Subject: servo motor for our handling and packaging axes

We build handling machines and need a three-phase AC servo motor with a built-in holding brake and position feedback, 5,000 a year. Some axes are vertical, so the brake must hold 11 N m when its 24 V supply drops out.

We need 12 N m continuous at standstill, 43 N m peak, and 4,500 rpm. Tell us also what torque it can hold without end at top speed. Belts pull on the shaft with up to 1,000 N at the middle of its free end. The bearings should last 12,000 hours at that load and full speed, without regreasing.

The machine side is fixed. The seat is 140 mm square, with a 110 mm locating bore (pilot j6, 3.5 mm high) and four M10 screws on a 165 mm circle, put in from the motor's side. The shaft end is 24 k6 x 50, plain, with an M8 centre thread. Behind the seat is a channel 155 mm wide and 325 mm deep. On one side only, connections may reach 130 mm from the shaft's axis. One person lifts the motor in, so keep it under 16.5 kg.

It runs in air up to 40 °C without a fan, is hosed down (IP65), and is stored as cold as -20 °C. Some motors bolt to gear units, where oil reaches the shaft.

Our drive runs on 400 V AC. It reads either a resolver (7 V, 10 kHz) or a serial encoder, motor data from a 5 V I2C memory, and a thermistor input. Two screened cables of 8 to 12 mm arrive from the flange end, and their screens must be earthed where they enter. A spare must run without any adjustment of the drive.

You are motor builders, so you know your limits: coils go in by machine, with hand work only on their ends, and the press shop can take on one new progressive die for stator sheets and one for rotor sheets.

# The design

**What the shaft and the heat demand**

Three cases size the motor: 12 N m at standstill for heat, 43 N m for the torque path, and 1,000 N on the shaft end for the bearings. The load acts 25 mm ahead of the shoulder. With bearing centres 19 mm and 210 mm behind the flange face, the front bearing carries 1,000 x 235/191 = 1,230 N and the rear one 230 N.

**Order along the axis**

From the front come the seal, fixed bearing, brake, stator, floating bearing, resolver and feedback board. The lid ends at 292 mm. The brake could sit behind the rotor, but its coil would then be beside the resolver and the motor leads would have to pass it. In front, it bolts straight to the flange and ends 167 mm ahead of the resolver. The price is two brake leads that must cross the stator, so the laminations get an open notch for them.

**Torque from a 72 mm bore**

The rotor is 71 mm over its band, and the stack is 100 mm long. Rated torque needs a shear of 12/(2π x 0.0355² x 0.1) = 15 kPa in the air gap, which suits a motor without a fan.

Eight poles at 4,500 rpm turn the flux at 300 Hz, so the stator sheet is 0.35 mm M270-35A. There are 24 slots, one for each pole and phase, and no slot holds two phases. With 48 slots the tooth pitch at the bore would be 4.7 mm; a 2.6 mm mouth would leave tips only 2.1 mm wide, and the liners and wedges would double. Tooth-wound coils usually put two phases side by side in slots and need a barrier there.

Each phase has eight coils of ten turns, wound from three 0.9 mm wires and pulled in by machine. I estimate 1.05 N m/A hot, so standstill takes 12/1.05 = 11.4 A, or 6 A/mm². The voltage is about 70 V per 1,000 rpm, or 315 V at top speed. A hundred turns would need 394 V there and leave the drive nothing to push current with.

Liners, wedges and phase papers are die-cut PET, formed hot or rolled. A 130 °C thermistor lies in each phase. PET has little reserve above that, so the trip temperature sets the winding's limit.

**One rotor die, four magnet angles**

Thirty-two magnets in four rings are set off by 3.75° from ring to ring, which spreads one 15° slot pitch and cuts cogging. Skewed rings normally need several sheets or a jig. Here one lamination has two sets of four rod holes. Either set, with the sheet face up or face down, gives one ring its angle.

A 0.3 mm glass band holds the magnets. At 4,500 rpm each 12.2 g magnet pulls with 0.0122 x 0.0337 x 471² = 91 N. Eight of them load the band with 8 x 91/(2π) = 116 N over 7.5 mm², or 15 MPa, where cured glass banding bears several hundred.

**A housing that lets a key past**

The M10 screws go in from behind, so the corners of the housing are cut back in coves. Their flanks are 14.8 mm from the screw axes, enough for a head and a key. An extruded 6063-T6 profile gives this shape along all 189 mm. A cast housing would need draft: 1.5° over that length takes 4.9 mm from each side.

The stack is 0.2 mm larger than its seat, and the housing is shrunk over it at 200 °C. The housing outgrows the steel by 1.37 µm/K. The loosest fit, 0.16 mm, therefore lets go only near 135 °C, against a housing at about 100 °C. This needs laminations within ±0.02 mm, so the stator die must be carbide. The thinnest wall, 6.5 mm at the coves, is stretched to an estimated 150 MPa at -20 °C.

**End shields too thick for pressure casting**

The flange plate is 15 mm thick and the rear drum's screw ribs nearly 15 mm. Sections so heavy trap pores under pressure, so both shields are A356 from gravity dies, with 1.4 mm of machining stock. Each has its spigot and bearing seat turned in one clamping, because the rotor has only 0.5 mm of clearance. The rear lid, terminal box and box lid are thin and are die-cast in A380.

**Bearings, shaft and brake**

With the rotor's weight the front bearing carries about 1,250 N. A 6205 (14 kN) would last (14,000/1,250)³ million turns, or 5,200 h. A 6206 (19.5 kN) gives 14,000 h. It is held by a circlip on each ring. The rear 6204 floats against a 90 N wave washer, so the shaft can grow with heat.

The shaft is C45. At the 24 mm shoulder the belt bends it with 25 N m, or 18 MPa, and peak torque adds 16 MPa of shear. Even tripled at sharp corners, these make √(54² + 3 x 48²) = 99 MPa; C45 bears about 200 without end. The fluororubber seal runs on the shaft's 30 mm journal, with its sprung side outward toward oil and water.

The bought brake closes by springs. Its disc floats on a splined hub that is pressed and keyed to the shaft.

**Feedback in 95 °C air**

I estimate 95 °C round the boards. An encoder would put its electronics there; a resolver is only windings and iron. Its rotor is keyed to the shaft. Its stator turns under three clamps, is set to zero at the works and is then locked. A memory on the feedback board, which must be rated for 125 °C, holds the motor's data, so a spare needs no adjustment. The board has holes for the key and two scallops for finger and thumb, so zero is set with the resolver plugged in.

**Wires out, water kept out**

Phase, brake and thermistor leads pass a curved opening in the rear shield and rise through a pedestal into the terminal box. Two M20 glands face the flange, take cables of 7 to 13 mm and earth the screens all round. The cores end in screw terminals, so no plug has to pass a gland.

O-rings of 2 mm cord seal both housing joints and the lid, squeezed by about 17%. Flat nitrile gaskets seal the box. Cast pads stop their squeeze at 20% and carry the earth.

**Building and servicing it**

1. Weld the stack, line the slots, pull in the phases, lace and impregnate, then shrink the housing on.
2. Build the rotor, slide the brake onto its hub in the open, and add the flange.
3. Guide this group into the housing, stop 45 mm short to plug in the brake, then close the joint.
4. Fit the rear shield, resolver and board, then the terminal box and its wiring.
5. Hold the rotor with direct current, set the resolver to zero and close both lids.

For service, two notches let a blade lift the rear lid. Reaching the brake means taking the drive end out.

**Check against the request**

- Standstill torque, 12 N m: to be tested. By estimate, copper and brake give 120 + 18 = 138 W, and the case sheds about 230 W at a 60 K rise.
- Torque at top speed: iron and friction take 135 W and the brake 18 W, which leaves 77 W for copper, so 12 x √(77/120) = 9.6 N m, rounded down to 9.5, to be tested. The full 12 N m holds only to about 3,400 rpm. This is the price of having no fan.
- Peak torque, 43 N m: the shaft carries it; the rotor core's grip on the shaft and the magnetic peak, at about 44 A, are to be tested.
- Speed, 4,500 rpm: the no-load voltage and the band's stress allow it; speed under load and balance are to be tested.
- Brake, 11 N m: its rating only just reaches this and is less than the motor's own 12 N m, with nothing in hand for heat and wear, so a hanging load could slip and fall. Before release, a stronger brake must be fitted that still holds 11 N m when hot and worn; if it is longer, the motor must grow with it, and the channel leaves 33 mm for that. The model still has the weaker brake.
- Belt load, 1,000 N: met, with at most 99 MPa in the shaft.
- Bearing life, 12,000 h: the races last 14,000 h by calculation, but grease life isn't shown; a grease for 100 °C must be named and its hours worked out, then tested.
- Machine interfaces: met, at 140 mm square, pilot 110 j6 x 3.5 mm, four M10 on 165 mm, and a plain 24 k6 x 50 mm end with M8.
- Channel, 155 x 325 mm: met, at 140.2 mm over the labels and 292 mm.
- Connection side, 130 mm: met, at 115.2 mm.
- Mass, 16.5 kg: about 15.8 kg as drawn (sheets 5.5, housing and castings 4.5, shaft 1.8, copper 1.3, brake 1.2, rest 1.5). The stronger brake may add only 0.7 kg, so the sum must be redone with it.
- IP65, and oil at the shaft: to be tested. The box lid's gasket narrows to 1.7 mm beside its screws, the likeliest place to leak, so the box's rim must be widened there. The seal's lip needs a hardened track on the shaft, which isn't in the model yet.
- Storage at -20 °C: to be tested. The skin of the coves may yield once as the housing cools; the stress there and the grip left must be worked out first.
- Cables, drive signals and spares: met, with glands for 7 to 13 mm, a 7 V, 10 kHz resolver zeroed at the works and a 5 V I2C memory.
- Machine-inserted coils: 60 wires, each counted as a square, fill about 70% of each lined slot, to be proved on the inserter.
- One progressive die for each kind of sheet: met, with one shape of each.
- 5,000 a year: the dies and inserter suit it; shop hours are to be worked out.

design.py (build123d, millimetres) builds the pieces and their assembly, and ends with product, the parts list, where each made piece names the folder of its shop programs. Its other words: bodies: what moves as one, the first standing still; joins: how the copies of a body hold; joints: a tree, each at 0 in the pose drawn; after: joints that move first; holds_by: the pair that keeps a setting, or hand, or load; stops: copies that meet at the end of a range; order: each copy with the way it comes from, and how far; show: about six seconds of the product at work; in_place: wound, tied or threaded where it sits; yearly: how many are made in a year; spec: the ratings, loads, sizes and flows of such a product; drives: what moves each axis; harnesses: wires and cables with their ends, holds and runs, cut to length; tolerances: datums, sizes and fits that matter, by piece. Part 1 of 3:

FILE: design.py
"""AC servo motor: 140 flange, 12 N m, 4500 rpm, eight poles, with resolver, holding brake and terminal box.

 Its axis runs along x from the flange face to the rear, and the terminal box stands at +y.
Pieces on the axis are built along their own z, with their x toward the terminal box. Names that end in _X are places along the axis."""
import functools
import math

from build123d import *


# ---- Casting and threads
STOCK, SHOT_STOCK = 1.4, 0.6  # on machined faces: of the gravity-cast end shields, and of the pressure-cast lids and box
DRAFT = 1.5  # outside faces, degrees
CORE_DRAFT = 2  # inside faces
LEAD_IN = 0.5  # chamfer on seats and spigots
SEAM = 0.5  # chamfer round both ends of the housing and the end of the drum
PITCH = {3: 0.5, 4: 0.7, 5: 0.8, 6: 1, 8: 1.25, 12: 1, 20: 1.5}
CLEAR = {3: 3.4, 4: 4.5, 5: 5.5, 6: 6.6}
DRILL_POINT = 140
BRAKE_THREAD, M4_THREAD, M3_THREAD, PILLAR_THREAD, EARTH_THREAD = 12, 10.5, 5.5, 7, 8  # depths of tapped holes
RING_CORD, RING_DEPTH, RING_GROOVE, RING_LAND, RING_LEAD = 2, 1.65, 2.8, 2, 1.2  # O-rings and their grooves
RING_UNDER = 5  # a free ring's bore is so much under its register, and is stretched by 2%
SPIGOT_L, SPIGOT_PLAY = 7, 0.04

# ---- Front flange
FLANGE, FLANGE_T, FLANGE_R = 140, 15, 11
AXIS_Z = FLANGE / 2
NECK_BLEND = 3
PILOT_D, PILOT_H = 110, 3.5  # ISO 286 j6; smaller than the 130 that IEC 60072 pairs with this bolt circle
MOUNT_PCD, MOUNT_D = 165, 11  # IEC 60072 bolt circle 165, for M10
RECESS_D, NOSE_D, WEB_X, WEB_T = 98, 64, 2, 8  # ring recess in the pilot, and the web behind it
NOSE_X = 1  # the nose lies behind the shaft's shoulder, clear of any hub that fits inside the pilot
FRONT_HUB_D, FRONT_ROOM_D = 71, 109
RIB_T, RIB_X, POCKET_R, CAST_R = 5, 22, 4, 1.5  # ribs between the six pockets; inside corners
FRONT_COUNTERBORE_D, FRONT_COUNTERBORE = 11, 11

# ---- Housing
HOUSING_X, SHIELD_X = 19, 208
HOUSING_L = SHIELD_X - HOUSING_X
FLAT_W = 50
SHOULDER, LOBE = 62, 43.5  # outer face and flank of the lobes beside each cove
COVE_R = 12
RIB_OUTLINE = [(FLANGE / 2, FLAT_W / 2, 1), (66.5, 26.5, 1), (SHOULDER, 34, 6), (SHOULDER, LOBE, 2)]  # an eighth: x, y, corner radius
TIE_R, TIE_ANGLE = 67, 33.5  # the four screws of each end shield, one in every other lobe
TIE_THREAD = 16
FRONT_BORE = 118
PIN_D, PIN_L, PIN_SUNK = 4, 16, 10  # ISO 8752: one pin clocks each end shield, and enters before the O-ring
PIN_WALL, PIN_CHAMFER, PIN_SLOT = 0.8, 0.75, 0.48  # as fitted

# ---- Rear shield and lid
PLATE_T = 6
LID_X = 284
SHIELD_L = LID_X - SHIELD_X
DRUM_D, DRUM_END_D = 109, 107
DRUM_RIBS, DRUM_RIBS_END, DRUM_RIB_R = 92, 89, 5  # the screw ribs are the corners of a square
LUG_T, LUG_GAP, LUG_L = 6, 5, 24
DRUM_BORE, DRUM_FLOOR_D, DRUM_FLOOR = 100, 95, 1  # register of the lid; front face of the bearing wall
REAR_ROOM_D, REAR_HUB_D, RESOLVER_HUB_D = 109, 66, 60
HUB_FACE_X, HUB_BOSS_R, HUB_BOSS_D = 233.8, 30.5, 9  # the resolver's rim stands 0.2 proud, for its clamps
WIRE_SLOT_R, WIRE_SLOT_W, WIRE_SLOT_ANGLE = 41, 9, 56
PEDESTAL_X, PEDESTAL_L, PEDESTAL_W = 234, 42, 49  # seat of the terminal box
PEDESTAL_SCREWS = (28, 34)
LID_RIM, LID_H, LID_CROWN_D, LID_WALL = 4, 8, 100, 3
LID_SCREWS, COUNTERSINK_D = 78, 9  # side of their square; seat of an ISO 10642 M4 head
PRY_W, PRY_DEPTH, PRY_REACH, PRY_ANGLES = 8, 1.5, 2, (152, 332)  # notches in the drum's end, where a blade lifts the lid

# ---- Terminal box, built from the middle of the pedestal with its z away from the motor
BOX_L, BOX_W, BOX_H, BOX_R = 96, 108, 28, 4  # length and height
BOX_END_X = 258
BOX_MID = BOX_END_X - PEDESTAL_X - BOX_L / 2
BOX_WALL, BOX_FLOOR, BOX_BOSS_H = 3.5, 4, 9
BOX_SCREWS = (BOX_L - 8, BOX_W - 8)
BOX_CORE_D, BOX_CORE_L = 3.2, 9
BOX_DRAFT = 1
BOX_FLARE = 1  # the rim is so much wider than the foot
BOX_LID_RIM, BOX_LID_H, BOX_LID_WALL, CROWN_DRAFT = 3, 14, 2.5, 6
WIRE_WINDOW, WIRE_WINDOW_R = (16, 32), 5
PEDESTAL_GASKET, PEDESTAL_GASKET_R = (PEDESTAL_L, PEDESTAL_W - 1), 3
GASKET_T, GASKET_GAP = 2, 1.6  # 50 Shore A, as cut and as squeezed
PAD_D, PAD_PLAY = 7.2, 0.2  # cast pads under the screws set the squeeze; left bare of paint, they carry the earth
GLAND_Y, GLAND_Z, GLAND_D = (-24, 24), 15, 20  # EN 62444 entries M20 x 1.5
GLAND_SEAT = BOX_MID - BOX_L / 2 + SHOT_STOCK / 2  # the milled face under the glands
GLAND_WALL = 6
GLAND_COLLAR_D, GLAND_CORD, GLAND_GROOVE_D, GLAND_GROOVE = 26, 1.5, 23.6, 1.2  # the gland's collar holds its O-ring and seats on the flat face
STRIP_AT, STRIP_POLES, STRIP_PITCH, STRIP_W, STRIP_H = (-30, -24), 4, 10, 19, 15.5
STRIP_WIRE_Z, STRIP_BODY = 3.9, 7.4
EARTH_AT, EARTH_H = (10, -34), 12
TERMINAL_BOARD, TERMINAL_BOARD_AT, TERMINAL_BOARD_SCREWS = (48, 46), (-33, 22), (40, 38)
BOARD_T, BOARD_HOLE, KEY_HOLE = 1.6, 3.2, 4.5
FEEDBACK_BOARD_D, FEEDBACK_BOARD_BORE, PILLAR_L = 72, 24, 25
SCALLOP_W, SCALLOP_R, SCALLOP_ANGLES = 20, 30, (120, 300)  # finger and thumb reach the resolver there, to turn it to zero
RESOLVER_PAIRS, MEMORY_PAIRS = [("R1", "R2"), ("S1", "S3"), ("S2", "S4")], [("+5V", "SDA"), ("SCL", "GND")]  # excitation, cosine, sine
LINK_NETS = [net for pair in RESOLVER_PAIRS for net in (*pair, "SCREEN")] + [net for pair in MEMORY_PAIRS for net in pair]  # from board to board
RESOLVER_SOCKET, FEEDBACK_SOCKET = (12, 21), (20, 1)  # on the feedback board
LINK_SOCKET, BRAKE_SOCKET, THERMISTOR_SOCKET = (9, 8), (9, -7.5), (9, -17.5)  # on the terminal board

# ---- Labels
LABEL_W, LABEL_T, LABEL_R = 30, 0.2, 1.5
RATING_LABEL_X, RATING_LABEL_L = 23, 70
WARNING_LABEL_X, WARNING_LABEL_L = 97, 45

# ---- Stator
STACK_X, STACK_L = 82, 100
STACK_END, STACK_MID = STACK_X + STACK_L, STACK_X + STACK_L / 2
STATOR_SHEET_T, ROTOR_SHEET_T = 0.35, 0.5  # the stator's flux turns at up to 300 Hz; the rotor's is steady
STATOR_COUNT, ROTOR_COUNT = round(STACK_L / STATOR_SHEET_T), round(STACK_L / ROTOR_SHEET_T)
STATOR_D, STATOR_BORE = 120, 72
SHRINK_FIT = 0.2  # the housing outgrows the stack by 1.37 um/K: it goes on at 200 C, and at 130 C the loosest fit still grips
SLOTS, TOOTH_W, SLOT_MOUTH = 24, 5, 2.6  # one slot for each pole and phase, so that no slot holds two phases
SLOT_ANGLE = 360 / SLOTS
SLOT_NECK, SLOT_TOP, SLOT_CENTRE = 36.8, 37.8, 48.6
SLOT_R = SLOT_CENTRE * math.sin(math.radians(SLOT_ANGLE / 2)) - TOOTH_W / 2  # the round floor runs into both teeth
SLOT_FLOOR = SLOT_CENTRE + SLOT_R
WELD_NOTCHES, WELD_NOTCH_R = 6, 1.5
LEAD_NOTCH_ANGLE, LEAD_NOTCH_R, LEAD_NOTCH_W = -2.5 * SLOT_ANGLE, 57.8, 4.4  # behind a tooth; the brake's sleeved leads are laid in it
LINER_T, LINER_TOP, LINER_OUT = 0.25, 38, 3  # liners and wedges stand so far out of both ends of the stack
LINER_L = STACK_L + 2 * LINER_OUT
WEDGE_T, WEDGE_CENTRE, WEDGE_LAP = 0.35, 38.8, 3  # a U that shuts the slot's mouth and laps both legs of the liner
TIER_R, TIER_T = 41.3, 4  # the coil ends lie in three rings, one for each phase, with a paper between them
COIL_WINDOW, COIL_OUT, COIL_FOOT, COIL_EDGE = 6.5, 15, 6, 1.5  # underside and top of the rings, from the stack; width of a leg; edge radius
PAPER_T, PAPER_OUT = 0.3, COIL_OUT + 2
PAPER_L = PAPER_OUT - LINER_OUT
TIERS = {phase: TIER_R + TIER_T / 2 + k * (TIER_T + PAPER_T) for k, phase in enumerate("UVW")}  # middle radii
PHASE_ANGLE = 2 * SLOT_ANGLE  # 120 electrical degrees
LACINGS, LACING_W, LACING_T = 12, 2, 0.3  # stitches round each end of the winding
BEAD_D, BEAD_L, BEAD_ANGLES = 2.5, 7, {"U": -60, "V": -90, "W": -120}  # a thermistor in the rear coil ends of each phase

# ---- Rotor
POLES, MAGNET_RINGS, MAGNET_T, MAGNET_ANGLE, MAGNET_EDGE = 8, 4, 3, 37, 0.3
MAGNET_SKEW = SLOT_ANGLE / MAGNET_RINGS  # from ring to ring, against cogging
NIB_W, NIB_H, NIB_R = 4.3, 1, 0.25  # a nib between each two poles sets the magnets, with 0.1 of play a side
MAGNET_L = STACK_L / MAGNET_RINGS
MAGNET_PLAY = 0.1
BAND_T, AIR_GAP = 0.3, 0.5
BAND_D = STATOR_BORE - 2 * AIR_GAP
CORE_D = BAND_D - 2 * BAND_T - 2 * MAGNET_T
CORE_BORE, CORE_FIT = 35, 0.06
ROD_R, ROD_L, ROD_HOLE = 25.5, 116, 4.2
ROD_ANGLES = (MAGNET_SKEW / 2, 360 / POLES + 1.5 * MAGNET_SKEW)  # two sets of holes; each, face up or face down, gives one ring its skew
END_PLATE_D, END_PLATE_T = 70, 2.5

# ---- Bearings, seal, brake and resolver
FRONT_BEARING, FRONT_BEARING_X = (30, 62, 16), 11  # ISO 15 size 6206
REAR_BEARING, REAR_BEARING_X = (20, 47, 14), 203  # ISO 15 size 6204
FRONT_BEARING_END = FRONT_BEARING_X + FRONT_BEARING[2]
REAR_BEARING_END = REAR_BEARING_X + REAR_BEARING[2]
SEAL_D, SEAL_W, SEAL_FIT, SEAL_THROAT = 47, 7, 0.2, 43  # DIN 3760; its sprung side faces outward, toward the oil or water
SEAL_END = NOSE_X + 0.5 + SEAL_W
BORE_CLIP = dict(groove=65, t=2, slot=2.15, lug=7.3, back=5.5, hole=2.5, gap=8.1)  # DIN 472
FRONT_CLIP = dict(groove=28.6, t=1.5, slot=1.6, lug=5, back=3.5, hole=2, gap=4.2)  # DIN 471
REAR_CLIP = dict(groove=19, t=1.2, slot=1.3, lug=4, back=2.6, hole=2, gap=3.6)  # DIN 471
WAVE_OD, WAVE_ID, WAVE_T, WAVE_H = 46.6, 39.2, 0.6, 2.2  # 3.9 high when free
BRAKE_X, BRAKE_D, BRAKE_L, BRAKE_PCD, BRAKE_BOSS_D = 33, 100, 30, 88, 12
BRAKE_FLANGE, BRAKE_DISC, BRAKE_PLATE, BRAKE_GAP, BRAKE_SLEEVE, BRAKE_SUNK = 4, 5, 4, 0.3, 9, 5
BRAKE_BORE, BRAKE_PILOT_L, BRAKE_ANGLE = 54, 3, 30  # its pilot enters the bearing's seat
BRAKE_PLUG, BRAKE_PLUG_X, BRAKE_PLUG_ANGLE = (6, 10, 10), 55, 100  # socket on the magnet's rim: radial, tangential, axial
BRAKE_HUB_BORE, BRAKE_HUB_L, BRAKE_HUB_FIT = 36, 24, 0.04  # H7/r6
SPLINES, SPLINE_ROOT, SPLINE_TIP, SPLINE_PLAY, SPLINE_LEAD = 24, 47.6, 51.6, 0.03, 1.5  # DIN 5480 52 x 2 x 24, with straight flanks
KEY, KEY_X, KEYWAY, HUB_KEYWAY = (10, 8, 22), 43, 5, 3.3  # DIN 6885
RESOLVER_KEY, RESOLVER_KEY_X, RESOLVER_KEYWAY, RESOLVER_HUB_KEYWAY = (3, 3, 10), 243, 1.8, 1.4  # DIN 6885; it sets the resolver to the magnets
RESOLVER_X, RESOLVER_L, RESOLVER_D, RESOLVER_PILOT, RESOLVER_RIM = 230, 26, 46, 52.4, 4  # size 21
RESOLVER_BORE, RESOLVER_ROTOR_D, RESOLVER_GAP = 15, 30, 0.4
CLAMP_T = 1.6  # DIN 7349 washers on the resolver's rim

# ---- Shaft
SHAFT_D, SHAFT_END_L = 24, 50  # DIN 748 shaft end 24 k6
END_THREAD = 19  # M8, DIN 332
COLLAR_X, COLLAR_D = 55, 40
K_FIT = 0.01  # ISO 286 k seats
END_JOURNAL, FRONT_JOURNAL, REAR_JOURNAL = SHAFT_D + K_FIT, FRONT_BEARING[0] + K_FIT, REAR_BEARING[0] + K_FIT
HUB_SEAT_D = BRAKE_HUB_BORE + BRAKE_HUB_FIT
COLLAR_END = STACK_X - END_PLATE_T
CORE_SEAT_END, REAR_SHOULDER_D = STACK_END + 4, 26
SPACER_X, TAIL_THREAD, TAIL_X = 221, 12, 264
NUT_X = RESOLVER_X + RESOLVER_L
RELIEF_D, RELIEF_W = 10.4, 2
RESOLVER_SEAT_D = RESOLVER_BORE - 0.02
END_CENTRE_D, TAIL_CENTRE_D = 9.5, 4  # the 60 degree cones of DIN 332 centre holes, without their reliefs

UP = (Align.CENTER, Align.CENTER, Align.MIN)
DOWN = (Align.CENTER, Align.CENTER, Align.MAX)


# ---------------------------------------------------------------- sketches and features that repeat
def polar(r, angle):
    return r * math.cos(math.radians(angle)), r * math.sin(math.radians(angle))


def ring_of(r, count, start=0):
    return [polar(r, start + k * 360 / count) for k in range(count)]


def corners(size, at=(0, 0)):
    return [(at[0] + i * size[0] / 2, at[1] + j * size[1] / 2) for i, j in ((1, 1), (-1, 1), (-1, -1), (1, -1))]


def both_sides(half):
    return half + [(p[0], -p[1], *p[2:]) for p in half[::-1]]


def lean(height, angle):
    return height * math.tan(math.radians(angle))


def outline(points, plane=Plane.XY):
    """A closed sketch through (x, y) or (x, y, corner radius)."""
    flat = [p[:2] for p in points]
    if sum(a[0] * b[1] - a[1] * b[0] for a, b in zip(flat, flat[1:] + flat[:1])) < 0:
        flat.reverse()
    with BuildSketch(plane) as sketch:
        Polygon(*flat, align=None)
        for radius in sorted({p[2] for p in points if len(p) == 3}):
            spots = [p[:2] for p in points if p[2:] == (radius,)]
            fillet([v for v in sketch.vertices() if any(math.dist((v.X, v.Y), s) < 1e-4 for s in spots)], radius)
    return sketch.sketch


def turned(points):
    """A half section through (radius, z), to revolve about z."""
    return outline(points, Plane.XZ)


def ribbed(eighth=RIB_OUTLINE, z=0):
    """The housing's outside: four flats, eight lobes, and four coves that let a key reach the mounting screws."""
    quarter, points = [*eighth, (LOBE, LOBE, COVE_R), *[(y, x, r) for x, y, r in eighth[::-1]]], []
    for _ in range(4):
        points += quarter
        quarter = [(-y, x, r) for x, y, r in quarter]
    return outline(points, Plane.XY.offset(z))


def drafted(sketch, height, angle):
    """A level sketch extruded up, or down if the height is negative, with sides that lean in by the angle."""
    way = (0, 0, math.copysign(1, height))
    with BuildPart() as prism:
        extrude(sketch, abs(height), dir=way)
        draft(prism.faces().filter_by(Axis.Z, reverse=True), Plane(sketch.face().center(), z_dir=way), angle)
    return prism.part


def rounded(size, radius, z=0, at=(0, 0)):
    return outline([(x, y, radius) for x, y in corners(size, at)], Plane.XY.offset(z))


def drill_depth(d, thread):
    return thread + 2 * PITCH[d]


def drilled(d, deep):
    """A blind hole from z = 0 down, with the drill's point."""
    with BuildPart() as hole:
        revolve(turned([(0, 0), (d / 2, 0), (d / 2, -deep), (0, -deep - lean(d / 2, 90 - DRILL_POINT / 2))]), Axis.Z)
    return hole.part


def tapped(d, thread):
    """A blind tapped hole from z = 0 down, with its core hole and the drill's point."""
    core, deep = (d - PITCH[d]) / 2, drill_depth(d, thread)
    with BuildPart() as hole:
        revolve(turned([(0, 0), (d / 2, 0), (d / 2, -thread), (core, -thread), (core, -deep), (0, -deep - lean(core, 90 - DRILL_POINT / 2))]), Axis.Z)
    return hole.part


def cast_spigot(d, root, end, blend=CAST_R):
    """The half section of a spigot as cast, between two levels, with its draft and a foot that carries the blend."""
    foot, under = d / 2 + blend + 1, root - math.copysign(1, end - root)
    return turned([(0, under), (foot, under), (foot, root), (d / 2, root, blend), (d / 2 - lean(abs(end - root), CORE_DRAFT), end), (0, end)])


def spigot_cut(bore, face, way):
    """What the lathe takes off round a spigot that stands on the face at z: joint face, register, O-ring groove and lead-in."""
    r, root, far = (bore - SPIGOT_PLAY) / 2, bore / 2 - RING_DEPTH, FLANGE
    steps = [(far, 0), (r, 0), (r, RING_LAND), (root, RING_LAND), (root, RING_LAND + RING_GROOVE), (r, RING_LAND + RING_GROOVE),
             (r, SPIGOT_L - LEAD_IN), (r - LEAD_IN, SPIGOT_L), (r - LEAD_IN, SPIGOT_L + 1), (far, SPIGOT_L + 1)]
    return turned([(radius, face + way * z) for radius, z in steps])


def notched_points(size, screws, boss_r, blend):
    """A rectangle with its four corners left out round screw bosses."""
    a, b, c, d = size[0] / 2, size[1] / 2, screws[0] / 2 - boss_r, screws[1] / 2 - boss_r
    quarter = [(a, d, blend), (c, d, min(boss_r - 1, a - c - blend - 0.5)), (c, b, blend)]
    half = quarter + [(-x, y, r) for x, y, r in quarter[::-1]]
    return half + [(-x, -y, r) for x, y, r in half]


def notched(size, screws, boss_r, blend, z=0, at=(0, 0)):
    return outline([(at[0] + x, at[1] + y, r) for x, y, r in notched_points(size, screws, boss_r, blend)], Plane.XY.offset(z))


TIE_SCREWS = ring_of(TIE_R, 4, TIE_ANGLE)
PIN_AT = polar(TIE_R, -TIE_ANGLE)
MOUNT_HOLES = ring_of(MOUNT_PCD / 2, 4, 45)
BRAKE_SCREWS = ring_of(BRAKE_PCD / 2, 3, BRAKE_ANGLE)
CLAMP_SCREWS = ring_of(HUB_BOSS_R, 3, 30)
PILLARS = ring_of(HUB_BOSS_R, 3, 90)
DRUM_SCREWS = corners((LID_SCREWS, LID_SCREWS))
RODS = ring_of(ROD_R, 4)
ROD_HOLES = [at for angle in ROD_ANGLES for at in ring_of(ROD_R, 4, angle)]
BOX_LID_SCREWS = corners(BOX_SCREWS, (BOX_MID, 0))
STRIP_SCREWS = [(STRIP_AT[0], STRIP_AT[1] + side * STRIP_PITCH) for side in (-1, 1)]
BOARD_SCREWS = corners(TERMINAL_BOARD_SCREWS, TERMINAL_BOARD_AT)


# ---------------------------------------------------------------- front flange
SEAL_SEAT = [(SEAL_D / 2 + LEAD_IN, NOSE_X), (SEAL_D / 2, NOSE_X + 1.5), (SEAL_D / 2, SEAL_END), (SEAL_THROAT / 2, SEAL_END)]
FRONT_SEAT = [(FRONT_BEARING[1] / 2 + LEAD_IN, BRAKE_X), (FRONT_BEARING[1] / 2, BRAKE_X - 1), (FRONT_BEARING[1] / 2, FRONT_BEARING_X), (SEAL_THROAT / 2, FRONT_BEARING_X)]


def flange_pockets():
    with BuildSketch(Plane.XY.offset(RIB_X)) as plan:
        Circle(FRONT_ROOM_D / 2 - CAST_R - 0.5)
        Circle(FRONT_HUB_D / 2 + CAST_R + 0.5, mode=Mode.SUBTRACT)
        for start, width in ((0, BRAKE_BOSS_D + 1), (60, RIB_T)):
            with PolarLocations(BRAKE_PCD / 2, 3, start):
                Rectangle(FRONT_HUB_D / 2, width, mode=Mode.SUBTRACT)
        fillet(plan.vertices(), POCKET_R)
    with BuildPart() as pockets:
        for face in plan.sketch.rotate(Axis.Z, BRAKE_ANGLE).faces():
            add(drafted(face, WEB_X + WEB_T - RIB_X, 2 * DRAFT))
        fillet(pockets.edges().group_by(Axis.Z)[0], 2 * CAST_R)
    return pockets.part


@functools.cache
def front_flange_casting():
    top, rim, back = BRAKE_X + STOCK, HOUSING_X + SPIGOT_L, -PILOT_H - STOCK
    seat, seal, throat = FRONT_BEARING[1] / 2 - STOCK, SEAL_D / 2 - STOCK, SEAL_THROAT / 2 - STOCK
    with BuildPart() as casting:
        with Locations((0, 0, -STOCK)):
            Box(FLANGE + 10, FLANGE + 10, FLANGE_T + STOCK, align=UP)
        add(drafted(ribbed(RIB_OUTLINE[1:], FLANGE_T), HOUSING_X + STOCK - FLANGE_T, DRAFT))  # neck
        fillet([e for e in casting.edges().filter_by_position(Axis.Z, FLANGE_T - 0.01, FLANGE_T + 0.01) if e.length < FLANGE], NECK_BLEND)
        with BuildSketch(Plane.XY.offset(FLANGE_T)):  # the flats run out flush with the plate's sides
            Rectangle(FLANGE + 8, FLAT_W + 1)
            Rectangle(FLAT_W + 1, FLANGE + 8)
        extrude(amount=HOUSING_X + STOCK - FLANGE_T, taper=DRAFT)
        with BuildSketch(Plane.XY.offset(-STOCK)):
            RectangleRounded(FLANGE, FLANGE, FLANGE_R)
        extrude(amount=rim, taper=BOX_DRAFT, mode=Mode.INTERSECT)
        revolve(cast_spigot(PILOT_D + 2 * STOCK, -STOCK, back), Axis.Z)
        revolve(cast_spigot(FRONT_BORE + 2 * STOCK, HOUSING_X + STOCK, rim), Axis.Z)
        revolve(turned([(0, rim), (FRONT_HUB_D / 2 + lean(top - rim, CORE_DRAFT), rim), (FRONT_HUB_D / 2, top), (0, top)]), Axis.Z)  # bearing hub
        revolve(turned([(FRONT_HUB_D / 2 + lean(top - rim, CORE_DRAFT), rim), (FRONT_HUB_D / 2 + lean(top - RIB_X, CORE_DRAFT), RIB_X, CAST_R),
                        (FRONT_ROOM_D / 2 - lean(rim - RIB_X, CORE_DRAFT), RIB_X, CAST_R), (FRONT_ROOM_D / 2, rim)]), Axis.Z, mode=Mode.SUBTRACT)
        with BuildSketch(Plane.XY.offset(RIB_X)):  # bosses for the brake, tied to the hub
            with PolarLocations(BRAKE_PCD / 2 - BRAKE_BOSS_D / 3, 3, BRAKE_ANGLE):
                SlotCenterToCenter(2 * BRAKE_BOSS_D / 3, BRAKE_BOSS_D)
        extrude(amount=top - RIB_X, taper=CORE_DRAFT)
        add(flange_pockets(), mode=Mode.SUBTRACT)
        slope = lean(WEB_X - back, 2 * CORE_DRAFT)
        revolve(turned([(NOSE_D / 2, back), (NOSE_D / 2 + slope, WEB_X, 2), (RECESS_D / 2 - slope, WEB_X, 2), (RECESS_D / 2, back)]), Axis.Z, mode=Mode.SUBTRACT)
        with Locations((0, 0, NOSE_X - STOCK)):  # top of the nose
            Cylinder(NOSE_D / 2 + 1, -back, align=DOWN, mode=Mode.SUBTRACT)
        revolve(turned([(0, back), (seal + 0.2, back), (seal - 0.3, SEAL_END - STOCK), (throat - 0.1, SEAL_END - STOCK), (throat + 0.2, FRONT_BEARING_X + STOCK),
                        (seat - 0.4, FRONT_BEARING_X + STOCK, CAST_R), (seat + 0.3, top), (0, top)]), Axis.Z, mode=Mode.SUBTRACT)  # cored bore
    return casting.part


def make_front_flange():
    with BuildPart() as flange:
        add(front_flange_casting())
        revolve(turned([(0, -PILOT_H), (PILOT_D / 2 - LEAD_IN, -PILOT_H), (PILOT_D / 2, LEAD_IN - PILOT_H), (PILOT_D / 2, 0), (FLANGE, 0), (FLANGE, -PILOT_H - 2), (0, -PILOT_H - 2)]),
                Axis.Z, mode=Mode.SUBTRACT)  # face and pilot
        revolve(spigot_cut(FRONT_BORE, HOUSING_X, 1), Axis.Z, mode=Mode.SUBTRACT)
        with Locations((0, 0, BRAKE_X)):  # the brake's seat
            Cylinder(FLANGE / 2, 2, align=UP, mode=Mode.SUBTRACT)
        revolve(turned([(0, -PILOT_H), (NOSE_D / 2 + 3, -PILOT_H), (NOSE_D / 2 + 3, NOSE_X), *SEAL_SEAT, *FRONT_SEAT[::-1], (0, BRAKE_X)]), Axis.Z, mode=Mode.SUBTRACT)
        with Locations((0, 0, FRONT_BEARING_END)):
            Cylinder(BORE_CLIP["groove"] / 2, BORE_CLIP["slot"], align=UP, mode=Mode.SUBTRACT)
        with Locations(*MOUNT_HOLES):
            Hole(MOUNT_D / 2)
        with Locations(*TIE_SCREWS):
            Hole(CLEAR[6] / 2)
            Cylinder(FRONT_COUNTERBORE_D / 2, FRONT_COUNTERBORE, align=UP, mode=Mode.SUBTRACT)
        with Locations(*[(x, y, BRAKE_X) for x, y in BRAKE_SCREWS]):
            add(tapped(5, BRAKE_THREAD), mode=Mode.SUBTRACT)
        with Locations((*PIN_AT, HOUSING_X)):
            add(drilled(CLEAR[PIN_D], PIN_L - PIN_SUNK + 1), mode=Mode.SUBTRACT)
    return flange.part


# ---------------------------------------------------------------- housing
def make_housing():
    seat, front, shoulder = STATOR_D / 2, FRONT_BORE / 2, STACK_X - HOUSING_X
    with BuildPart() as housing:
        extrude(ribbed(), HOUSING_L)
        chamfer(housing.edges().filter_by(Axis.Z, reverse=True), SEAM)
        revolve(turned([(0, 0), (front + LEAD_IN, 0), (front, RING_LEAD), (front, shoulder), (seat, shoulder), (seat, HOUSING_L - RING_LEAD), (seat + LEAD_IN, HOUSING_L), (0, HOUSING_L)]),
                Axis.Z, mode=Mode.SUBTRACT)  # stator seat with its shoulder, and lead-ins for the O-rings
        with Locations(*[(x, y, HOUSING_L) for x, y in TIE_SCREWS], *[Location((x, y, 0), (180, 0, 0)) for x, y in TIE_SCREWS]):
            add(tapped(6, TIE_THREAD), mode=Mode.SUBTRACT)
        with Locations((*PIN_AT, HOUSING_L), Location((*PIN_AT, 0), (180, 0, 0))):
            add(drilled(PIN_D, PIN_SUNK), mode=Mode.SUBTRACT)
    return housing.part


# ---------------------------------------------------------------- rear shield, from its joint face
HUB_NOSE = REAR_BEARING_X - 2 - SHIELD_X
HUB_FACE = HUB_FACE_X - SHIELD_X
SPRING_SEAT = REAR_BEARING_END + WAVE_H - SHIELD_X
RESOLVER_SEAT = RESOLVER_X - SHIELD_X
HUB_THROAT, HUB_WEB = 38, 3
PEDESTAL = PEDESTAL_X - SHIELD_X
FLOAT_PLAY = 0.02  # the rear bearing slides in its seat
REAR_SEAT_R = (REAR_BEARING[1] + FLOAT_PLAY) / 2
REAR_SEAT = [(REAR_SEAT_R + LEAD_IN, HUB_NOSE), (REAR_SEAT_R, HUB_NOSE + 1), (REAR_SEAT_R, SPRING_SEAT), (HUB_THROAT / 2 - 1, SPRING_SEAT)]
RESOLVER_RECESS = [(RESOLVER_PILOT / 2 + LEAD_IN, HUB_FACE), (RESOLVER_PILOT / 2, HUB_FACE - LEAD_IN), (RESOLVER_PILOT / 2, RESOLVER_SEAT)]
LID_SEAT = [(DRUM_BORE / 2 + LEAD_IN, SHIELD_L), (DRUM_BORE / 2, SHIELD_L - RING_LEAD), (DRUM_BORE / 2, SHIELD_L - SPIGOT_L - 1)]


def drum_room():
    """The hollow of the drum, as cast."""
    with BuildPart() as room:
        revolve(turned([(0, PLATE_T), (DRUM_FLOOR_D / 2, PLATE_T, CAST_R), (DRUM_BORE / 2 - 1, SHIELD_L + STOCK), (0, SHIELD_L + STOCK)]), Axis.Z)
    return room.part


def wire_shaft():
    """The way up through the pedestal, which a slide forms."""
    mouth = Plane((FLANGE / 2 + 2 * STOCK, 0, PEDESTAL), x_dir=(0, 0, 1), z_dir=(1, 0, 0))
    return mouth * drafted(notched((PEDESTAL_L - 8, PEDESTAL_W - 8), PEDESTAL_SCREWS, 4.5, 2.5), -32, CORE_DRAFT)


@functools.cache
def rear_shield_casting():
    end, top = SHIELD_L + STOCK, HUB_FACE + STOCK
    seat, pilot, hub = REAR_BEARING[1] / 2 - STOCK, RESOLVER_PILOT / 2 - STOCK, REAR_HUB_D / 2
    with BuildPart() as casting:
        add(drafted(ribbed(z=-STOCK), PLATE_T + STOCK, DRAFT))
        with Locations((0, 0, PLATE_T)):
            Cone(DRUM_D / 2, DRUM_END_D / 2, end - PLATE_T, align=UP)
        with BuildSketch(Plane.XY.offset(PLATE_T)):  # ribs for the lid's screws
            RectangleRounded(DRUM_RIBS, DRUM_RIBS, DRUM_RIB_R + (DRUM_RIBS - DRUM_RIBS_END) / 2)
        extrude(amount=end - PLATE_T, taper=math.degrees(math.atan2((DRUM_RIBS - DRUM_RIBS_END) / 2, end - PLATE_T)))
        fillet(casting.faces().filter_by(Plane.XY).sort_by(Axis.Z)[1].inner_wires()[0].edges(), CAST_R)
        with BuildSketch(Plane.XY.offset(PLATE_T)):  # two lugs
            with Locations(*[(0.3 - FLANGE / 2, side * (LUG_GAP + LUG_T) / 2) for side in (-1, 1)]):
                RectangleRounded(19, LUG_T + 0.6, 1.2, align=(Align.MIN, Align.CENTER))
        extrude(amount=LUG_L, taper=DRAFT)
        with BuildSketch(Plane.XY.offset(-STOCK)):  # pedestal
            with Locations((FLANGE / 2 + 1.5 * STOCK, 0)):
                Rectangle(28, PEDESTAL_W, align=(Align.MAX, Align.CENTER))
        extrude(amount=PEDESTAL + PEDESTAL_L / 2 + STOCK, taper=BOX_DRAFT)
        revolve(cast_spigot(STATOR_D + 2 * STOCK, -STOCK, -SPIGOT_L), Axis.Z)
        revolve(turned([(0, -SPIGOT_L), (REAR_ROOM_D / 2, -SPIGOT_L), (REAR_ROOM_D / 2 - 0.5, DRUM_FLOOR, CAST_R), (0, DRUM_FLOOR)]), Axis.Z, mode=Mode.SUBTRACT)
        add(drum_room(), mode=Mode.SUBTRACT)
        add(wire_shaft(), mode=Mode.SUBTRACT)
        revolve(turned([(0, HUB_NOSE), (hub - 0.5, HUB_NOSE), (hub, DRUM_FLOOR, 2), (hub + 3, DRUM_FLOOR), (hub + 3, PLATE_T),
                        (RESOLVER_HUB_D / 2 + 2, PLATE_T, 2), (RESOLVER_HUB_D / 2, top), (0, top)]), Axis.Z)  # hub
        with Locations(*[(x, y, PLATE_T - 1) for x, y in CLAMP_SCREWS + PILLARS]):  # bosses for the resolver's clamps and the board
            Cone(HUB_BOSS_D / 2 + lean(top - PLATE_T, CORE_DRAFT), HUB_BOSS_D / 2, top - PLATE_T + 1, align=UP)
        revolve(turned([(0, HUB_NOSE), (seat + 0.3, HUB_NOSE), (seat - 0.4, SPRING_SEAT - STOCK, CAST_R), (HUB_THROAT / 2, SPRING_SEAT - STOCK), (HUB_THROAT / 2 + 0.2, SPRING_SEAT + HUB_WEB),
                        (RESOLVER_D / 2, SPRING_SEAT + HUB_WEB, CAST_R), (RESOLVER_D / 2 + 0.4, RESOLVER_SEAT + STOCK), (pilot, RESOLVER_SEAT + STOCK), (pilot + 0.2, top), (0, top)]),
                Axis.Z, mode=Mode.SUBTRACT)  # cored seats of the bearing and the resolver
        narrow, wide = WIRE_SLOT_W / 2, WIRE_SLOT_W / 2 + 0.4  # curved opening for the leads
        slot = turned([(WIRE_SLOT_R - narrow, DRUM_FLOOR), (WIRE_SLOT_R + narrow, DRUM_FLOOR), (WIRE_SLOT_R + wide, PLATE_T), (WIRE_SLOT_R - wide, PLATE_T)])
        revolve(slot.rotate(Axis.Z, -WIRE_SLOT_ANGLE / 2), Axis.Z, WIRE_SLOT_ANGLE, mode=Mode.SUBTRACT)
        with Locations(*[Rot(Z=side * WIRE_SLOT_ANGLE / 2) * Pos(WIRE_SLOT_R, 0, DRUM_FLOOR) for side in (-1, 1)]):
            Cone(narrow, wide, PLATE_T - DRUM_FLOOR, align=UP, mode=Mode.SUBTRACT)
    return casting.part


def make_rear_shield():
    hub = HUB_BOSS_R + HUB_BOSS_D
    with BuildPart() as shield:
        add(rear_shield_casting())
        revolve(spigot_cut(STATOR_D, 0, -1), Axis.Z, mode=Mode.SUBTRACT)
        revolve(turned([(0, HUB_NOSE), *REAR_SEAT, (0, SPRING_SEAT)]), Axis.Z, mode=Mode.SUBTRACT)
        revolve(turned([(0, RESOLVER_SEAT), *RESOLVER_RECESS[::-1], (hub, HUB_FACE), (hub, HUB_FACE + 2), (0, HUB_FACE + 2)]), Axis.Z, mode=Mode.SUBTRACT)
        revolve(turned([(0, LID_SEAT[-1][1]), *LID_SEAT[::-1], (FLANGE, SHIELD_L), (FLANGE, SHIELD_L + 2), (0, SHIELD_L + 2)]),
                Axis.Z, mode=Mode.SUBTRACT)  # face and register for the lid
        chamfer(shield.faces().sort_by(Axis.Z)[-1].outer_wire().edges(), SEAM)
        with BuildSketch(Plane.XY.offset(SHIELD_L)):
            with Locations(*[Rot(Z=angle) * Pos(DRUM_END_D / 2 - PRY_REACH, 0) for angle in PRY_ANGLES]):
                RectangleRounded(PRY_W, PRY_W, PRY_REACH, align=(Align.MIN, Align.CENTER))
        extrude(amount=-PRY_DEPTH, mode=Mode.SUBTRACT)
        with Locations((FLANGE / 2, 0, PEDESTAL)):  # seat of the terminal box
            Box(4, 2 * FLAT_W, 2 * PEDESTAL_L, align=(Align.MIN, Align.CENTER, Align.CENTER), mode=Mode.SUBTRACT)
        with Locations(*TIE_SCREWS):
            Cylinder(CLEAR[6] / 2, PLATE_T, align=UP, mode=Mode.SUBTRACT)
        with Locations(PIN_AT):
            Cylinder(CLEAR[PIN_D] / 2, PLATE_T, align=UP, mode=Mode.SUBTRACT)
        with Locations(*[(x, y, SHIELD_L) for x, y in DRUM_SCREWS], *[(x, y, HUB_FACE) for x, y in CLAMP_SCREWS],
                       *[Location((FLANGE / 2, y, PEDESTAL + z), (0, 90, 0)) for z, y in corners(PEDESTAL_SCREWS)]):
            add(tapped(4, M4_THREAD), mode=Mode.SUBTRACT)
        with Locations(*[(x, y, HUB_FACE) for x, y in PILLARS]):
            add(tapped(3, PILLAR_THREAD), mode=Mode.SUBTRACT)
    return shield.part


@functools.cache
def rear_lid_casting():
    inner, crown = DRUM_BORE / 2 - 4.5, LID_CROWN_D / 2
    with BuildPart() as casting:
        with Locations((0, 0, -SHOT_STOCK)):  # rim
            Cone(DRUM_END_D / 2, DRUM_END_D / 2 - lean(LID_RIM + SHOT_STOCK, CORE_DRAFT), LID_RIM + SHOT_STOCK, align=UP)
        with BuildSketch(Plane.XY.offset(-SHOT_STOCK)):  # ears
            RectangleRounded(DRUM_RIBS_END, DRUM_RIBS_END, DRUM_RIB_R)
        extrude(amount=LID_RIM + SHOT_STOCK, taper=CORE_DRAFT)
        revolve(turned([(0, 0), (crown + 1, 0), (crown + 1, LID_RIM), (crown, LID_RIM, 0.6), (crown - 0.3, LID_H, 1.5), (0, LID_H)]), Axis.Z)  # crown
        revolve(cast_spigot(DRUM_BORE + 2 * SHOT_STOCK, -SHOT_STOCK, -SPIGOT_L, 0.8), Axis.Z)
        revolve(turned([(0, -SPIGOT_L), (inner + 0.6, -SPIGOT_L), (inner, LID_H - LID_WALL, 2), (0, LID_H - LID_WALL)]), Axis.Z, mode=Mode.SUBTRACT)
    return casting.part


def make_rear_lid():
    with BuildPart() as lid:
        add(rear_lid_casting())
        revolve(spigot_cut(DRUM_BORE, 0, -1), Axis.Z, mode=Mode.SUBTRACT)
        with Locations(*[(x, y, LID_RIM) for x, y in DRUM_SCREWS]):
            CounterSinkHole(CLEAR[4] / 2, COUNTERSINK_D / 2, LID_RIM, 90)
    return lid.part


# ---------------------------------------------------------------- terminal box
BOX_RIM = (BOX_L + BOX_FLARE, BOX_W + BOX_FLARE)
BOX_MOUTH = (BOX_RIM[0] - 2 * BOX_WALL, BOX_RIM[1] - 2 * BOX_WALL)
BOX_BOSS_R, BOX_BLEND, CROWN_NOTCH = 5, 2, 5
LID_PADS = (BOX_RIM[0] - 2 * BOX_R, BOX_RIM[1] - 2 * BOX_R)
LID_GASKET = notched_points(BOX_RIM, LID_PADS, PAD_D / 2 + PAD_PLAY, 1)  # it runs inside the lid's screws
LID_GASKET_WINDOW = notched_points(BOX_MOUTH, BOX_SCREWS, BOX_BOSS_R, BOX_BLEND)  # the box's mouth, so that the whole gasket lies on the rim


def pad():
    with BuildPart() as stop:
        Cone(PAD_D / 2 - lean(GASKET_GAP, 2 * CORE_DRAFT), PAD_D / 2, GASKET_GAP, align=DOWN)
    return stop.part


@functools.cache
def terminal_box_casting():
    mouth = [(BOX_MID + x, y, r) for x, y, r in LID_GASKET_WINDOW]
    mouth[4:8] = both_sides([mouth[4], (GLAND_SEAT + GLAND_WALL, GLAND_Y[1] + GLAND_D / 2 + 4, 3)])  # thicker wall for the glands
    with BuildPart() as casting:
        add(drafted(rounded(BOX_RIM, BOX_R, BOX_H, (BOX_MID, 0)), -BOX_H, BOX_DRAFT))
        add(drafted(outline(mouth, Plane.XY.offset(BOX_H)), BOX_FLOOR - BOX_H, CORE_DRAFT), mode=Mode.SUBTRACT)
        for spots, d, top in ((STRIP_SCREWS, 8, BOX_BOSS_H), (BOARD_SCREWS, 7, BOX_BOSS_H), ([EARTH_AT], 8.5, EARTH_H)):
            with Locations(*[(x, y, BOX_FLOOR) for x, y in spots]):
                Cone(d / 2 + lean(top - BOX_FLOOR, 2 * DRAFT), d / 2, top - BOX_FLOOR, align=UP)
        fillet(casting.edges().filter_by_position(Axis.Z, BOX_FLOOR - 0.01, BOX_FLOOR + 0.01), 1)
        add(drafted(rounded(WIRE_WINDOW, WIRE_WINDOW_R, BOX_FLOOR), -BOX_FLOOR, 2 * CORE_DRAFT), mode=Mode.SUBTRACT)
        with Locations(*[(x, y, BOX_H) for x, y in BOX_LID_SCREWS]):  # cored for the lid's screws
            Cone(BOX_CORE_D / 2 - lean(BOX_CORE_L, 2 * DRAFT), BOX_CORE_D / 2, BOX_CORE_L, align=DOWN, mode=Mode.SUBTRACT)
        with Locations(*corners(PEDESTAL_SCREWS)):
            add(pad())
    return casting.part


def make_terminal_box():
    with BuildPart() as box:
        add(terminal_box_casting())
        with Locations((GLAND_SEAT, 0, 0)):
            Box(4, BOX_W, BOX_H, align=(Align.MAX, Align.CENTER, Align.MIN), mode=Mode.SUBTRACT)
        with Locations(*[Location((GLAND_SEAT, y, GLAND_Z), (0, 90, 0)) for y in GLAND_Y]):
            Cylinder(GLAND_D / 2, GLAND_WALL + 2, align=UP, mode=Mode.SUBTRACT)
        with Locations(*corners(PEDESTAL_SCREWS)):
            Hole(CLEAR[4] / 2)
        with Locations(*[(x, y, BOX_H) for x, y in BOX_LID_SCREWS]):
            add(tapped(4, M4_THREAD), mode=Mode.SUBTRACT)
        with Locations((*EARTH_AT, EARTH_H)):
            add(tapped(4, EARTH_THREAD), mode=Mode.SUBTRACT)
        with Locations(*[(x, y, BOX_BOSS_H) for x, y in STRIP_SCREWS + BOARD_SCREWS]):
            add(tapped(3, M3_THREAD), mode=Mode.SUBTRACT)
    return box.part


def box_lid_hollow():
    return drafted(notched([s - 1 for s in BOX_MOUTH], BOX_SCREWS, CROWN_NOTCH + 2, 3), BOX_LID_H - BOX_LID_WALL, CROWN_DRAFT)


@functools.cache
def box_lid_casting():
    with BuildPart() as casting:
        with BuildSketch():
            RectangleRounded(*BOX_RIM, BOX_R)
        extrude(amount=BOX_LID_RIM, taper=2 * CORE_DRAFT)
        add(drafted(notched([s + 3 for s in BOX_MOUTH], BOX_SCREWS, CROWN_NOTCH, 4, BOX_LID_RIM), BOX_LID_H - BOX_LID_RIM, CROWN_DRAFT))
        fillet(casting.edges().group_by(Axis.Z)[-1], 2)
        add(box_lid_hollow(), mode=Mode.SUBTRACT)
        fillet(casting.edges().filter_by_position(Axis.Z, BOX_LID_H - BOX_LID_WALL - 0.01, BOX_LID_H - BOX_LID_WALL + 0.01), 1)
        with Locations(*corners(LID_PADS)):
            add(pad())
    return casting.part


def make_box_lid():
    with BuildPart() as lid:
        add(box_lid_casting())
        with Locations(*corners(BOX_SCREWS)):
            Hole(CLEAR[4] / 2)
    return lid.part


def make_lid_gasket():
    with BuildPart() as gasket:
        extrude(outline(LID_GASKET), GASKET_T)
        extrude(outline(LID_GASKET_WINDOW), GASKET_T, mode=Mode.SUBTRACT)
    return gasket.part


def make_pedestal_gasket():
    with BuildPart() as gasket:
        with BuildSketch():
            RectangleRounded(*PEDESTAL_GASKET, PEDESTAL_GASKET_R)
            RectangleRounded(*WIRE_WINDOW, WIRE_WINDOW_R, mode=Mode.SUBTRACT)
            with Locations(*corners(PEDESTAL_SCREWS)):
                Circle(PAD_D / 2 + PAD_PLAY, mode=Mode.SUBTRACT)
        extrude(amount=GASKET_T)
    return gasket.part


def label(length):
    with BuildPart() as foil:
        with BuildSketch():
            RectangleRounded(length, LABEL_W, LABEL_R)
        extrude(amount=LABEL_T)
    return foil.part


def make_rating_label():
    return label(RATING_LABEL_L)


def make_warning_label():
    return label(WARNING_LABEL_L)


# ---------------------------------------------------------------- stator
def slot_half(x, inset=0):
    """Half the slot's width at x, between teeth with parallel flanks."""
    return lean(x, SLOT_ANGLE / 2) - (TOOTH_W / 2 + inset) / math.cos(math.radians(SLOT_ANGLE / 2))


def slot_shape(lip, inset=0):
    """The slot through the points of one lip, along the tooth and round the floor."""
    x, y = polar(SLOT_R - inset, 90 + SLOT_ANGLE / 2)
    side = [*[p[:2] for p in lip], (SLOT_CENTRE + x, y)]
    with BuildSketch() as slot:
        with BuildLine():
            flanks = Polyline(*both_sides(side[::-1]))
            ThreePointArc(flanks @ 1, (SLOT_FLOOR - inset, 0), flanks @ 0)
        make_face()
        for x, _, radius in [p for p in lip if len(p) == 3]:
            fillet(slot.vertices().filter_by_position(Axis.X, x - 0.01, x + 0.01), radius)
    return slot.sketch


def lined_slot(top, inset):
    return slot_shape([(top, slot_half(top, inset))], inset)


SLOT_LIP = [(STATOR_BORE / 2 - 1.5, SLOT_MOUTH / 2, 0.5), (SLOT_NECK, SLOT_MOUTH / 2, 0.3), (SLOT_TOP, slot_half(SLOT_TOP), 0.3)]
WELD_SEAMS = ring_of(STATOR_D / 2, WELD_NOTCHES, SLOT_ANGLE / 2)
LEAD_NOTCH = [polar(r, LEAD_NOTCH_ANGLE) for r in (LEAD_NOTCH_R, STATOR_D / 2 + 0.5)]


def make_stator_lamination():
    with BuildPart() as lamination:
        with BuildSketch():
            Circle((STATOR_D + SHRINK_FIT) / 2)
            Circle(STATOR_BORE / 2, mode=Mode.SUBTRACT)
            with PolarLocations(0, SLOTS):
                add(slot_shape(SLOT_LIP), mode=Mode.SUBTRACT)
            with Locations(*WELD_SEAMS):
                Circle(WELD_NOTCH_R, mode=Mode.SUBTRACT)
            SlotArc(Edge.make_line(*LEAD_NOTCH), LEAD_NOTCH_W, mode=Mode.SUBTRACT)
        extrude(amount=STATOR_SHEET_T)
    return lamination.part


def make_slot_liner():
    with BuildPart() as liner:
        extrude(lined_slot(LINER_TOP, 0), LINER_L)
        extrude(lined_slot(LINER_TOP - 1, LINER_T), LINER_L, mode=Mode.SUBTRACT)
    return liner.part


def nose_radius(inset):
    return polar(WEDGE_CENTRE, SLOT_ANGLE / 2)[1] - TOOTH_W / 2 - inset


def wedge_shape(end, inset):
    """The round nose under the slot's lips, and the slot behind it as far as end."""
    x, y = polar(nose_radius(inset), 90 + SLOT_ANGLE / 2)
    with BuildSketch() as nose:
        with BuildLine():
            flanks = Polyline(*both_sides([(WEDGE_CENTRE + x, -y), (end, -slot_half(end, inset))]))
            ThreePointArc(flanks @ 1, (WEDGE_CENTRE - nose_radius(inset), 0), flanks @ 0)
        make_face()
    return nose.sketch


def make_slot_wedge():
    with BuildPart() as wedge:
        extrude(wedge_shape(LINER_TOP + WEDGE_LAP, LINER_T), LINER_L)
        extrude(wedge_shape(SLOT_CENTRE, LINER_T + WEDGE_T), LINER_L, mode=Mode.SUBTRACT)
    return wedge.part


def phase_paper(phase):
    """Round the outside of that phase's coil ends. The lap at the strip's ends is left out."""
    bore = 2 * TIERS[phase] + TIER_T
    return tube(bore, bore + 2 * PAPER_T, PAPER_L)


def make_inner_phase_paper():
    return phase_paper("U")


def make_outer_phase_paper():
    return phase_paper("V")


def phase_coils(phase):
    """Eight coils of ten turns, each round three teeth and the other way round from the last, wound from one unbroken wire.
    Neighbours share a slot. The wires are one solid, and their bend from the slot into the ring is left out."""
    r, half = TIERS[phase], STACK_L / 2
    foot, rise = polar(r, 180 / POLES)[1] - COIL_FOOT / 2, COIL_WINDOW - LINER_OUT
    inner, outer, cuff, top = r - TIER_T / 2, r + TIER_T / 2, half + LINER_OUT, half + COIL_OUT
    with BuildPart() as window:
        extrude(outline([(-foot, cuff), (foot, cuff), (foot - rise, cuff + rise, 3), (rise - foot, cuff + rise, 3)], Plane.YZ), STATOR_D / 2)
    with BuildPart() as side:
        extrude(lined_slot(LINER_TOP + WEDGE_LAP, LINER_T), cuff)
        extrude(wedge_shape(LINER_TOP + WEDGE_LAP, LINER_T + WEDGE_T), cuff)
    with BuildPart() as coils:
        revolve(turned([(inner, cuff), (outer, cuff), (outer, top, COIL_EDGE), (inner, top, COIL_EDGE)]), Axis.Z)
        with PolarLocations(0, POLES, 180 / POLES):
            add(window.part, mode=Mode.SUBTRACT)
        with PolarLocations(0, POLES):
            add(side.part)
        mirror(about=Plane.XY)
        with Locations((*polar(r, BEAD_ANGLES[phase] - "UVW".index(phase) * PHASE_ANGLE), top)):  # the wires part round the thermistor
            Cylinder(BEAD_D / 2, BEAD_L, align=DOWN, mode=Mode.SUBTRACT)
    return coils.part


def make_stator_coil_u():
    return phase_coils("U")


def make_stator_coil_v():
    return phase_coils("V")


def make_stator_coil_w():
    return phase_coils("W")


def make_lacing():
    """One stitch, which passes between two liners. The cord from stitch to stitch is left out."""
    def loop(grow):
        inner, outer = TIER_R - grow, TIERS["W"] + TIER_T / 2 + grow
        return turned([(inner, LINER_OUT - grow, 1 + grow), (outer, LINER_OUT - grow, 1 + grow), (outer, PAPER_OUT + grow, 3.5 + grow), (inner, PAPER_OUT + grow, 3.5 + grow)])

    with BuildPart() as stitch:
        extrude(loop(LACING_T), LACING_W / 2, both=True)
        extrude(loop(0), LACING_W / 2, both=True, mode=Mode.SUBTRACT)
    return stitch.part


def make_thermistor():
    with BuildPart() as bead:
        Cylinder(BEAD_D / 2 - 0.02, BEAD_L, align=DOWN)
        fillet(bead.edges().group_by(Axis.Z)[0], 0.8)
    return bead.part

# ---------------------------------------------------------------- rotor
SHAFT_FRONT = [(SHAFT_D / 2 - 1, -SHAFT_END_L), (END_JOURNAL / 2, 1 - SHAFT_END_L), (END_JOURNAL / 2, 0), (FRONT_JOURNAL / 2 - 1, 0), (FRONT_JOURNAL / 2, 2),
               (FRONT_JOURNAL / 2, FRONT_BEARING_END), (BRAKE_HUB_BORE / 2 - 0.2, FRONT_BEARING_END), (HUB_SEAT_D / 2, FRONT_BEARING_END + 1),
               (HUB_SEAT_D / 2, COLLAR_X), (COLLAR_D / 2 - LEAD_IN, COLLAR_X), (COLLAR_D / 2, COLLAR_X + LEAD_IN)]
SHAFT_REAR = [(TAIL_THREAD / 2 - 0.8, TAIL_X), (TAIL_THREAD / 2, TAIL_X - 0.8), (TAIL_THREAD / 2, NUT_X - RELIEF_W), (RESOLVER_BORE / 2 - LEAD_IN, NUT_X - RELIEF_W),
              (RESOLVER_SEAT_D / 2, NUT_X - RELIEF_W - LEAD_IN), (RESOLVER_SEAT_D / 2, SPACER_X), (REAR_JOURNAL / 2 - LEAD_IN, SPACER_X), (REAR_JOURNAL / 2, SPACER_X - 1),
              (REAR_JOURNAL / 2, REAR_BEARING_X), (REAR_SHOULDER_D / 2, REAR_BEARING_X), (REAR_SHOULDER_D / 2, CORE_SEAT_END), (CORE_BORE / 2 - LEAD_IN, CORE_SEAT_END),
              ((CORE_BORE + CORE_FIT) / 2, CORE_SEAT_END - 1.5), ((CORE_BORE + CORE_FIT) / 2, COLLAR_END), (COLLAR_D / 2, COLLAR_END)]
SHAFT_GROOVES = [(FRONT_CLIP["groove"], FRONT_BEARING_X - FRONT_CLIP["slot"], FRONT_CLIP["slot"]),  # diameter, front wall, width
                 (REAR_CLIP["groove"], REAR_BEARING_END, REAR_CLIP["slot"]),
                 (RELIEF_D, NUT_X - RELIEF_W, RELIEF_W)]
KEYWAYS = [(KEY, KEY_X, BRAKE_HUB_BORE / 2 - KEYWAY), (RESOLVER_KEY, RESOLVER_KEY_X, RESOLVER_BORE / 2 - RESOLVER_KEYWAY)]  # key, its middle, floor


def centre_depth(d):
    return lean(d / 2, 60)


def make_shaft():
    with BuildPart() as shaft:
        revolve(turned([(0, centre_depth(END_CENTRE_D) - SHAFT_END_L), (END_CENTRE_D / 2, -SHAFT_END_L), *SHAFT_FRONT,
                        *SHAFT_REAR[::-1], (TAIL_CENTRE_D / 2, TAIL_X), (0, TAIL_X - centre_depth(TAIL_CENTRE_D))]), Axis.Z)  # the core's seat is knurled
        for d, z, width in SHAFT_GROOVES:
            revolve(turned([(d / 2, z), (d / 2 + 2, z), (d / 2 + 2, z + width), (d / 2, z + width)]), Axis.Z, mode=Mode.SUBTRACT)
        for (width, height, length), z, floor in KEYWAYS:
            with BuildSketch(Plane.YZ.offset(floor)):
                with Locations((0, z)):
                    SlotOverall(length, width, rotation=90)
            extrude(amount=height, mode=Mode.SUBTRACT)
        with Locations(Location((0, 0, -SHAFT_END_L), (180, 0, 0))):
            add(tapped(8, END_THREAD), mode=Mode.SUBTRACT)
    return shaft.part


def make_rotor_lamination():
    with BuildPart() as lamination:
        with BuildSketch() as plan:
            Circle(CORE_D / 2)
            with PolarLocations(CORE_D / 2, POLES, 180 / POLES):
                RectangleRounded(2 * NIB_H, NIB_W, NIB_R)
            Circle(CORE_BORE / 2, mode=Mode.SUBTRACT)
            fillet([v for flank in plan.edges().filter_by(GeomType.LINE) for v in flank.vertices() if math.hypot(v.X, v.Y) < CORE_D / 2 + 0.01], NIB_R)
            with Locations(*ROD_HOLES):
                Circle(ROD_HOLE / 2, mode=Mode.SUBTRACT)
        extrude(amount=ROTOR_SHEET_T)
    return lamination.part


END_PLATE_BORE = CORE_BORE + 0.3


def make_rotor_end_plate():
    with BuildPart() as plate:
        with BuildSketch():
            Circle(END_PLATE_D / 2)
            Circle(END_PLATE_BORE / 2, mode=Mode.SUBTRACT)
            with Locations(*RODS):
                Circle(CLEAR[4] / 2, mode=Mode.SUBTRACT)
        extrude(amount=END_PLATE_T)
    return plate.part


def make_magnet():
    low, high = MAGNET_PLAY / 2, MAGNET_L - MAGNET_PLAY / 2
    with BuildPart() as magnet:
        section = turned([(CORE_D / 2, low), (CORE_D / 2 + MAGNET_T, low), (CORE_D / 2 + MAGNET_T, high), (CORE_D / 2, high)])
        revolve(section.rotate(Axis.Z, -MAGNET_ANGLE / 2), Axis.Z, MAGNET_ANGLE)
        chamfer(magnet.edges().filter_by(Axis.Z), MAGNET_EDGE)
    return magnet.part


def tube(bore, outside, length, edge=0):
    with BuildPart() as ring:
        with BuildSketch():
            Circle(outside / 2)
            Circle(bore / 2, mode=Mode.SUBTRACT)
        extrude(amount=length)
        if edge:
            chamfer(ring.edges().filter_by(GeomType.CIRCLE), edge)
    return ring.part


def make_rotor_band():
    return tube(BAND_D - 2 * BAND_T, BAND_D, STACK_L)


SPACER_D, SPACER_BORE, SPACER_EDGE = 20, RESOLVER_BORE + 0.1, 0.3


def make_resolver_spacer():
    return tube(SPACER_BORE, SPACER_D, RESOLVER_X - SPACER_X, SPACER_EDGE)


# ---------------------------------------------------------------- boards
def make_feedback_board():
    with BuildPart() as board:
        with BuildSketch():
            Circle(FEEDBACK_BOARD_D / 2)
            Circle(FEEDBACK_BOARD_BORE / 2, mode=Mode.SUBTRACT)
            with Locations(*PILLARS):
                Circle(BOARD_HOLE / 2, mode=Mode.SUBTRACT)
            with Locations(*CLAMP_SCREWS):  # a key reaches the resolver's clamps while it is plugged in
                Circle(KEY_HOLE / 2, mode=Mode.SUBTRACT)
            for angle in SCALLOP_ANGLES:
                SlotCenterPoint(polar(FEEDBACK_BOARD_D / 2, angle), polar(SCALLOP_R, angle), SCALLOP_W, mode=Mode.SUBTRACT)
        extrude(amount=BOARD_T)
    return board.part


def make_terminal_board():
    with BuildPart() as board:
        with BuildSketch():
            Rectangle(*TERMINAL_BOARD)
            with Locations(*corners(TERMINAL_BOARD_SCREWS)):
                Circle(BOARD_HOLE / 2, mode=Mode.SUBTRACT)
        extrude(amount=BOARD_T)
    return board.part


# ---------------------------------------------------------------- bought units
def bearing_ring(size, outer):
    """The inner ring with its race, or the outer ring with its shields and its row of balls as one solid."""
    bore, outside, width = size
    between, race, ball = bore + 0.32 * (outside - bore), (bore + outside) / 4, 0.15 * (outside - bore)
    with BuildPart() as ring:
        add(tube(between + 0.2, outside, width, 0.6) if outer else tube(bore, between, width, 0.6))
        with Locations((0, 0, width / 2)):
            Torus(race, ball if outer else ball + 0.03, mode=Mode.ADD if outer else Mode.SUBTRACT)
    return ring.part
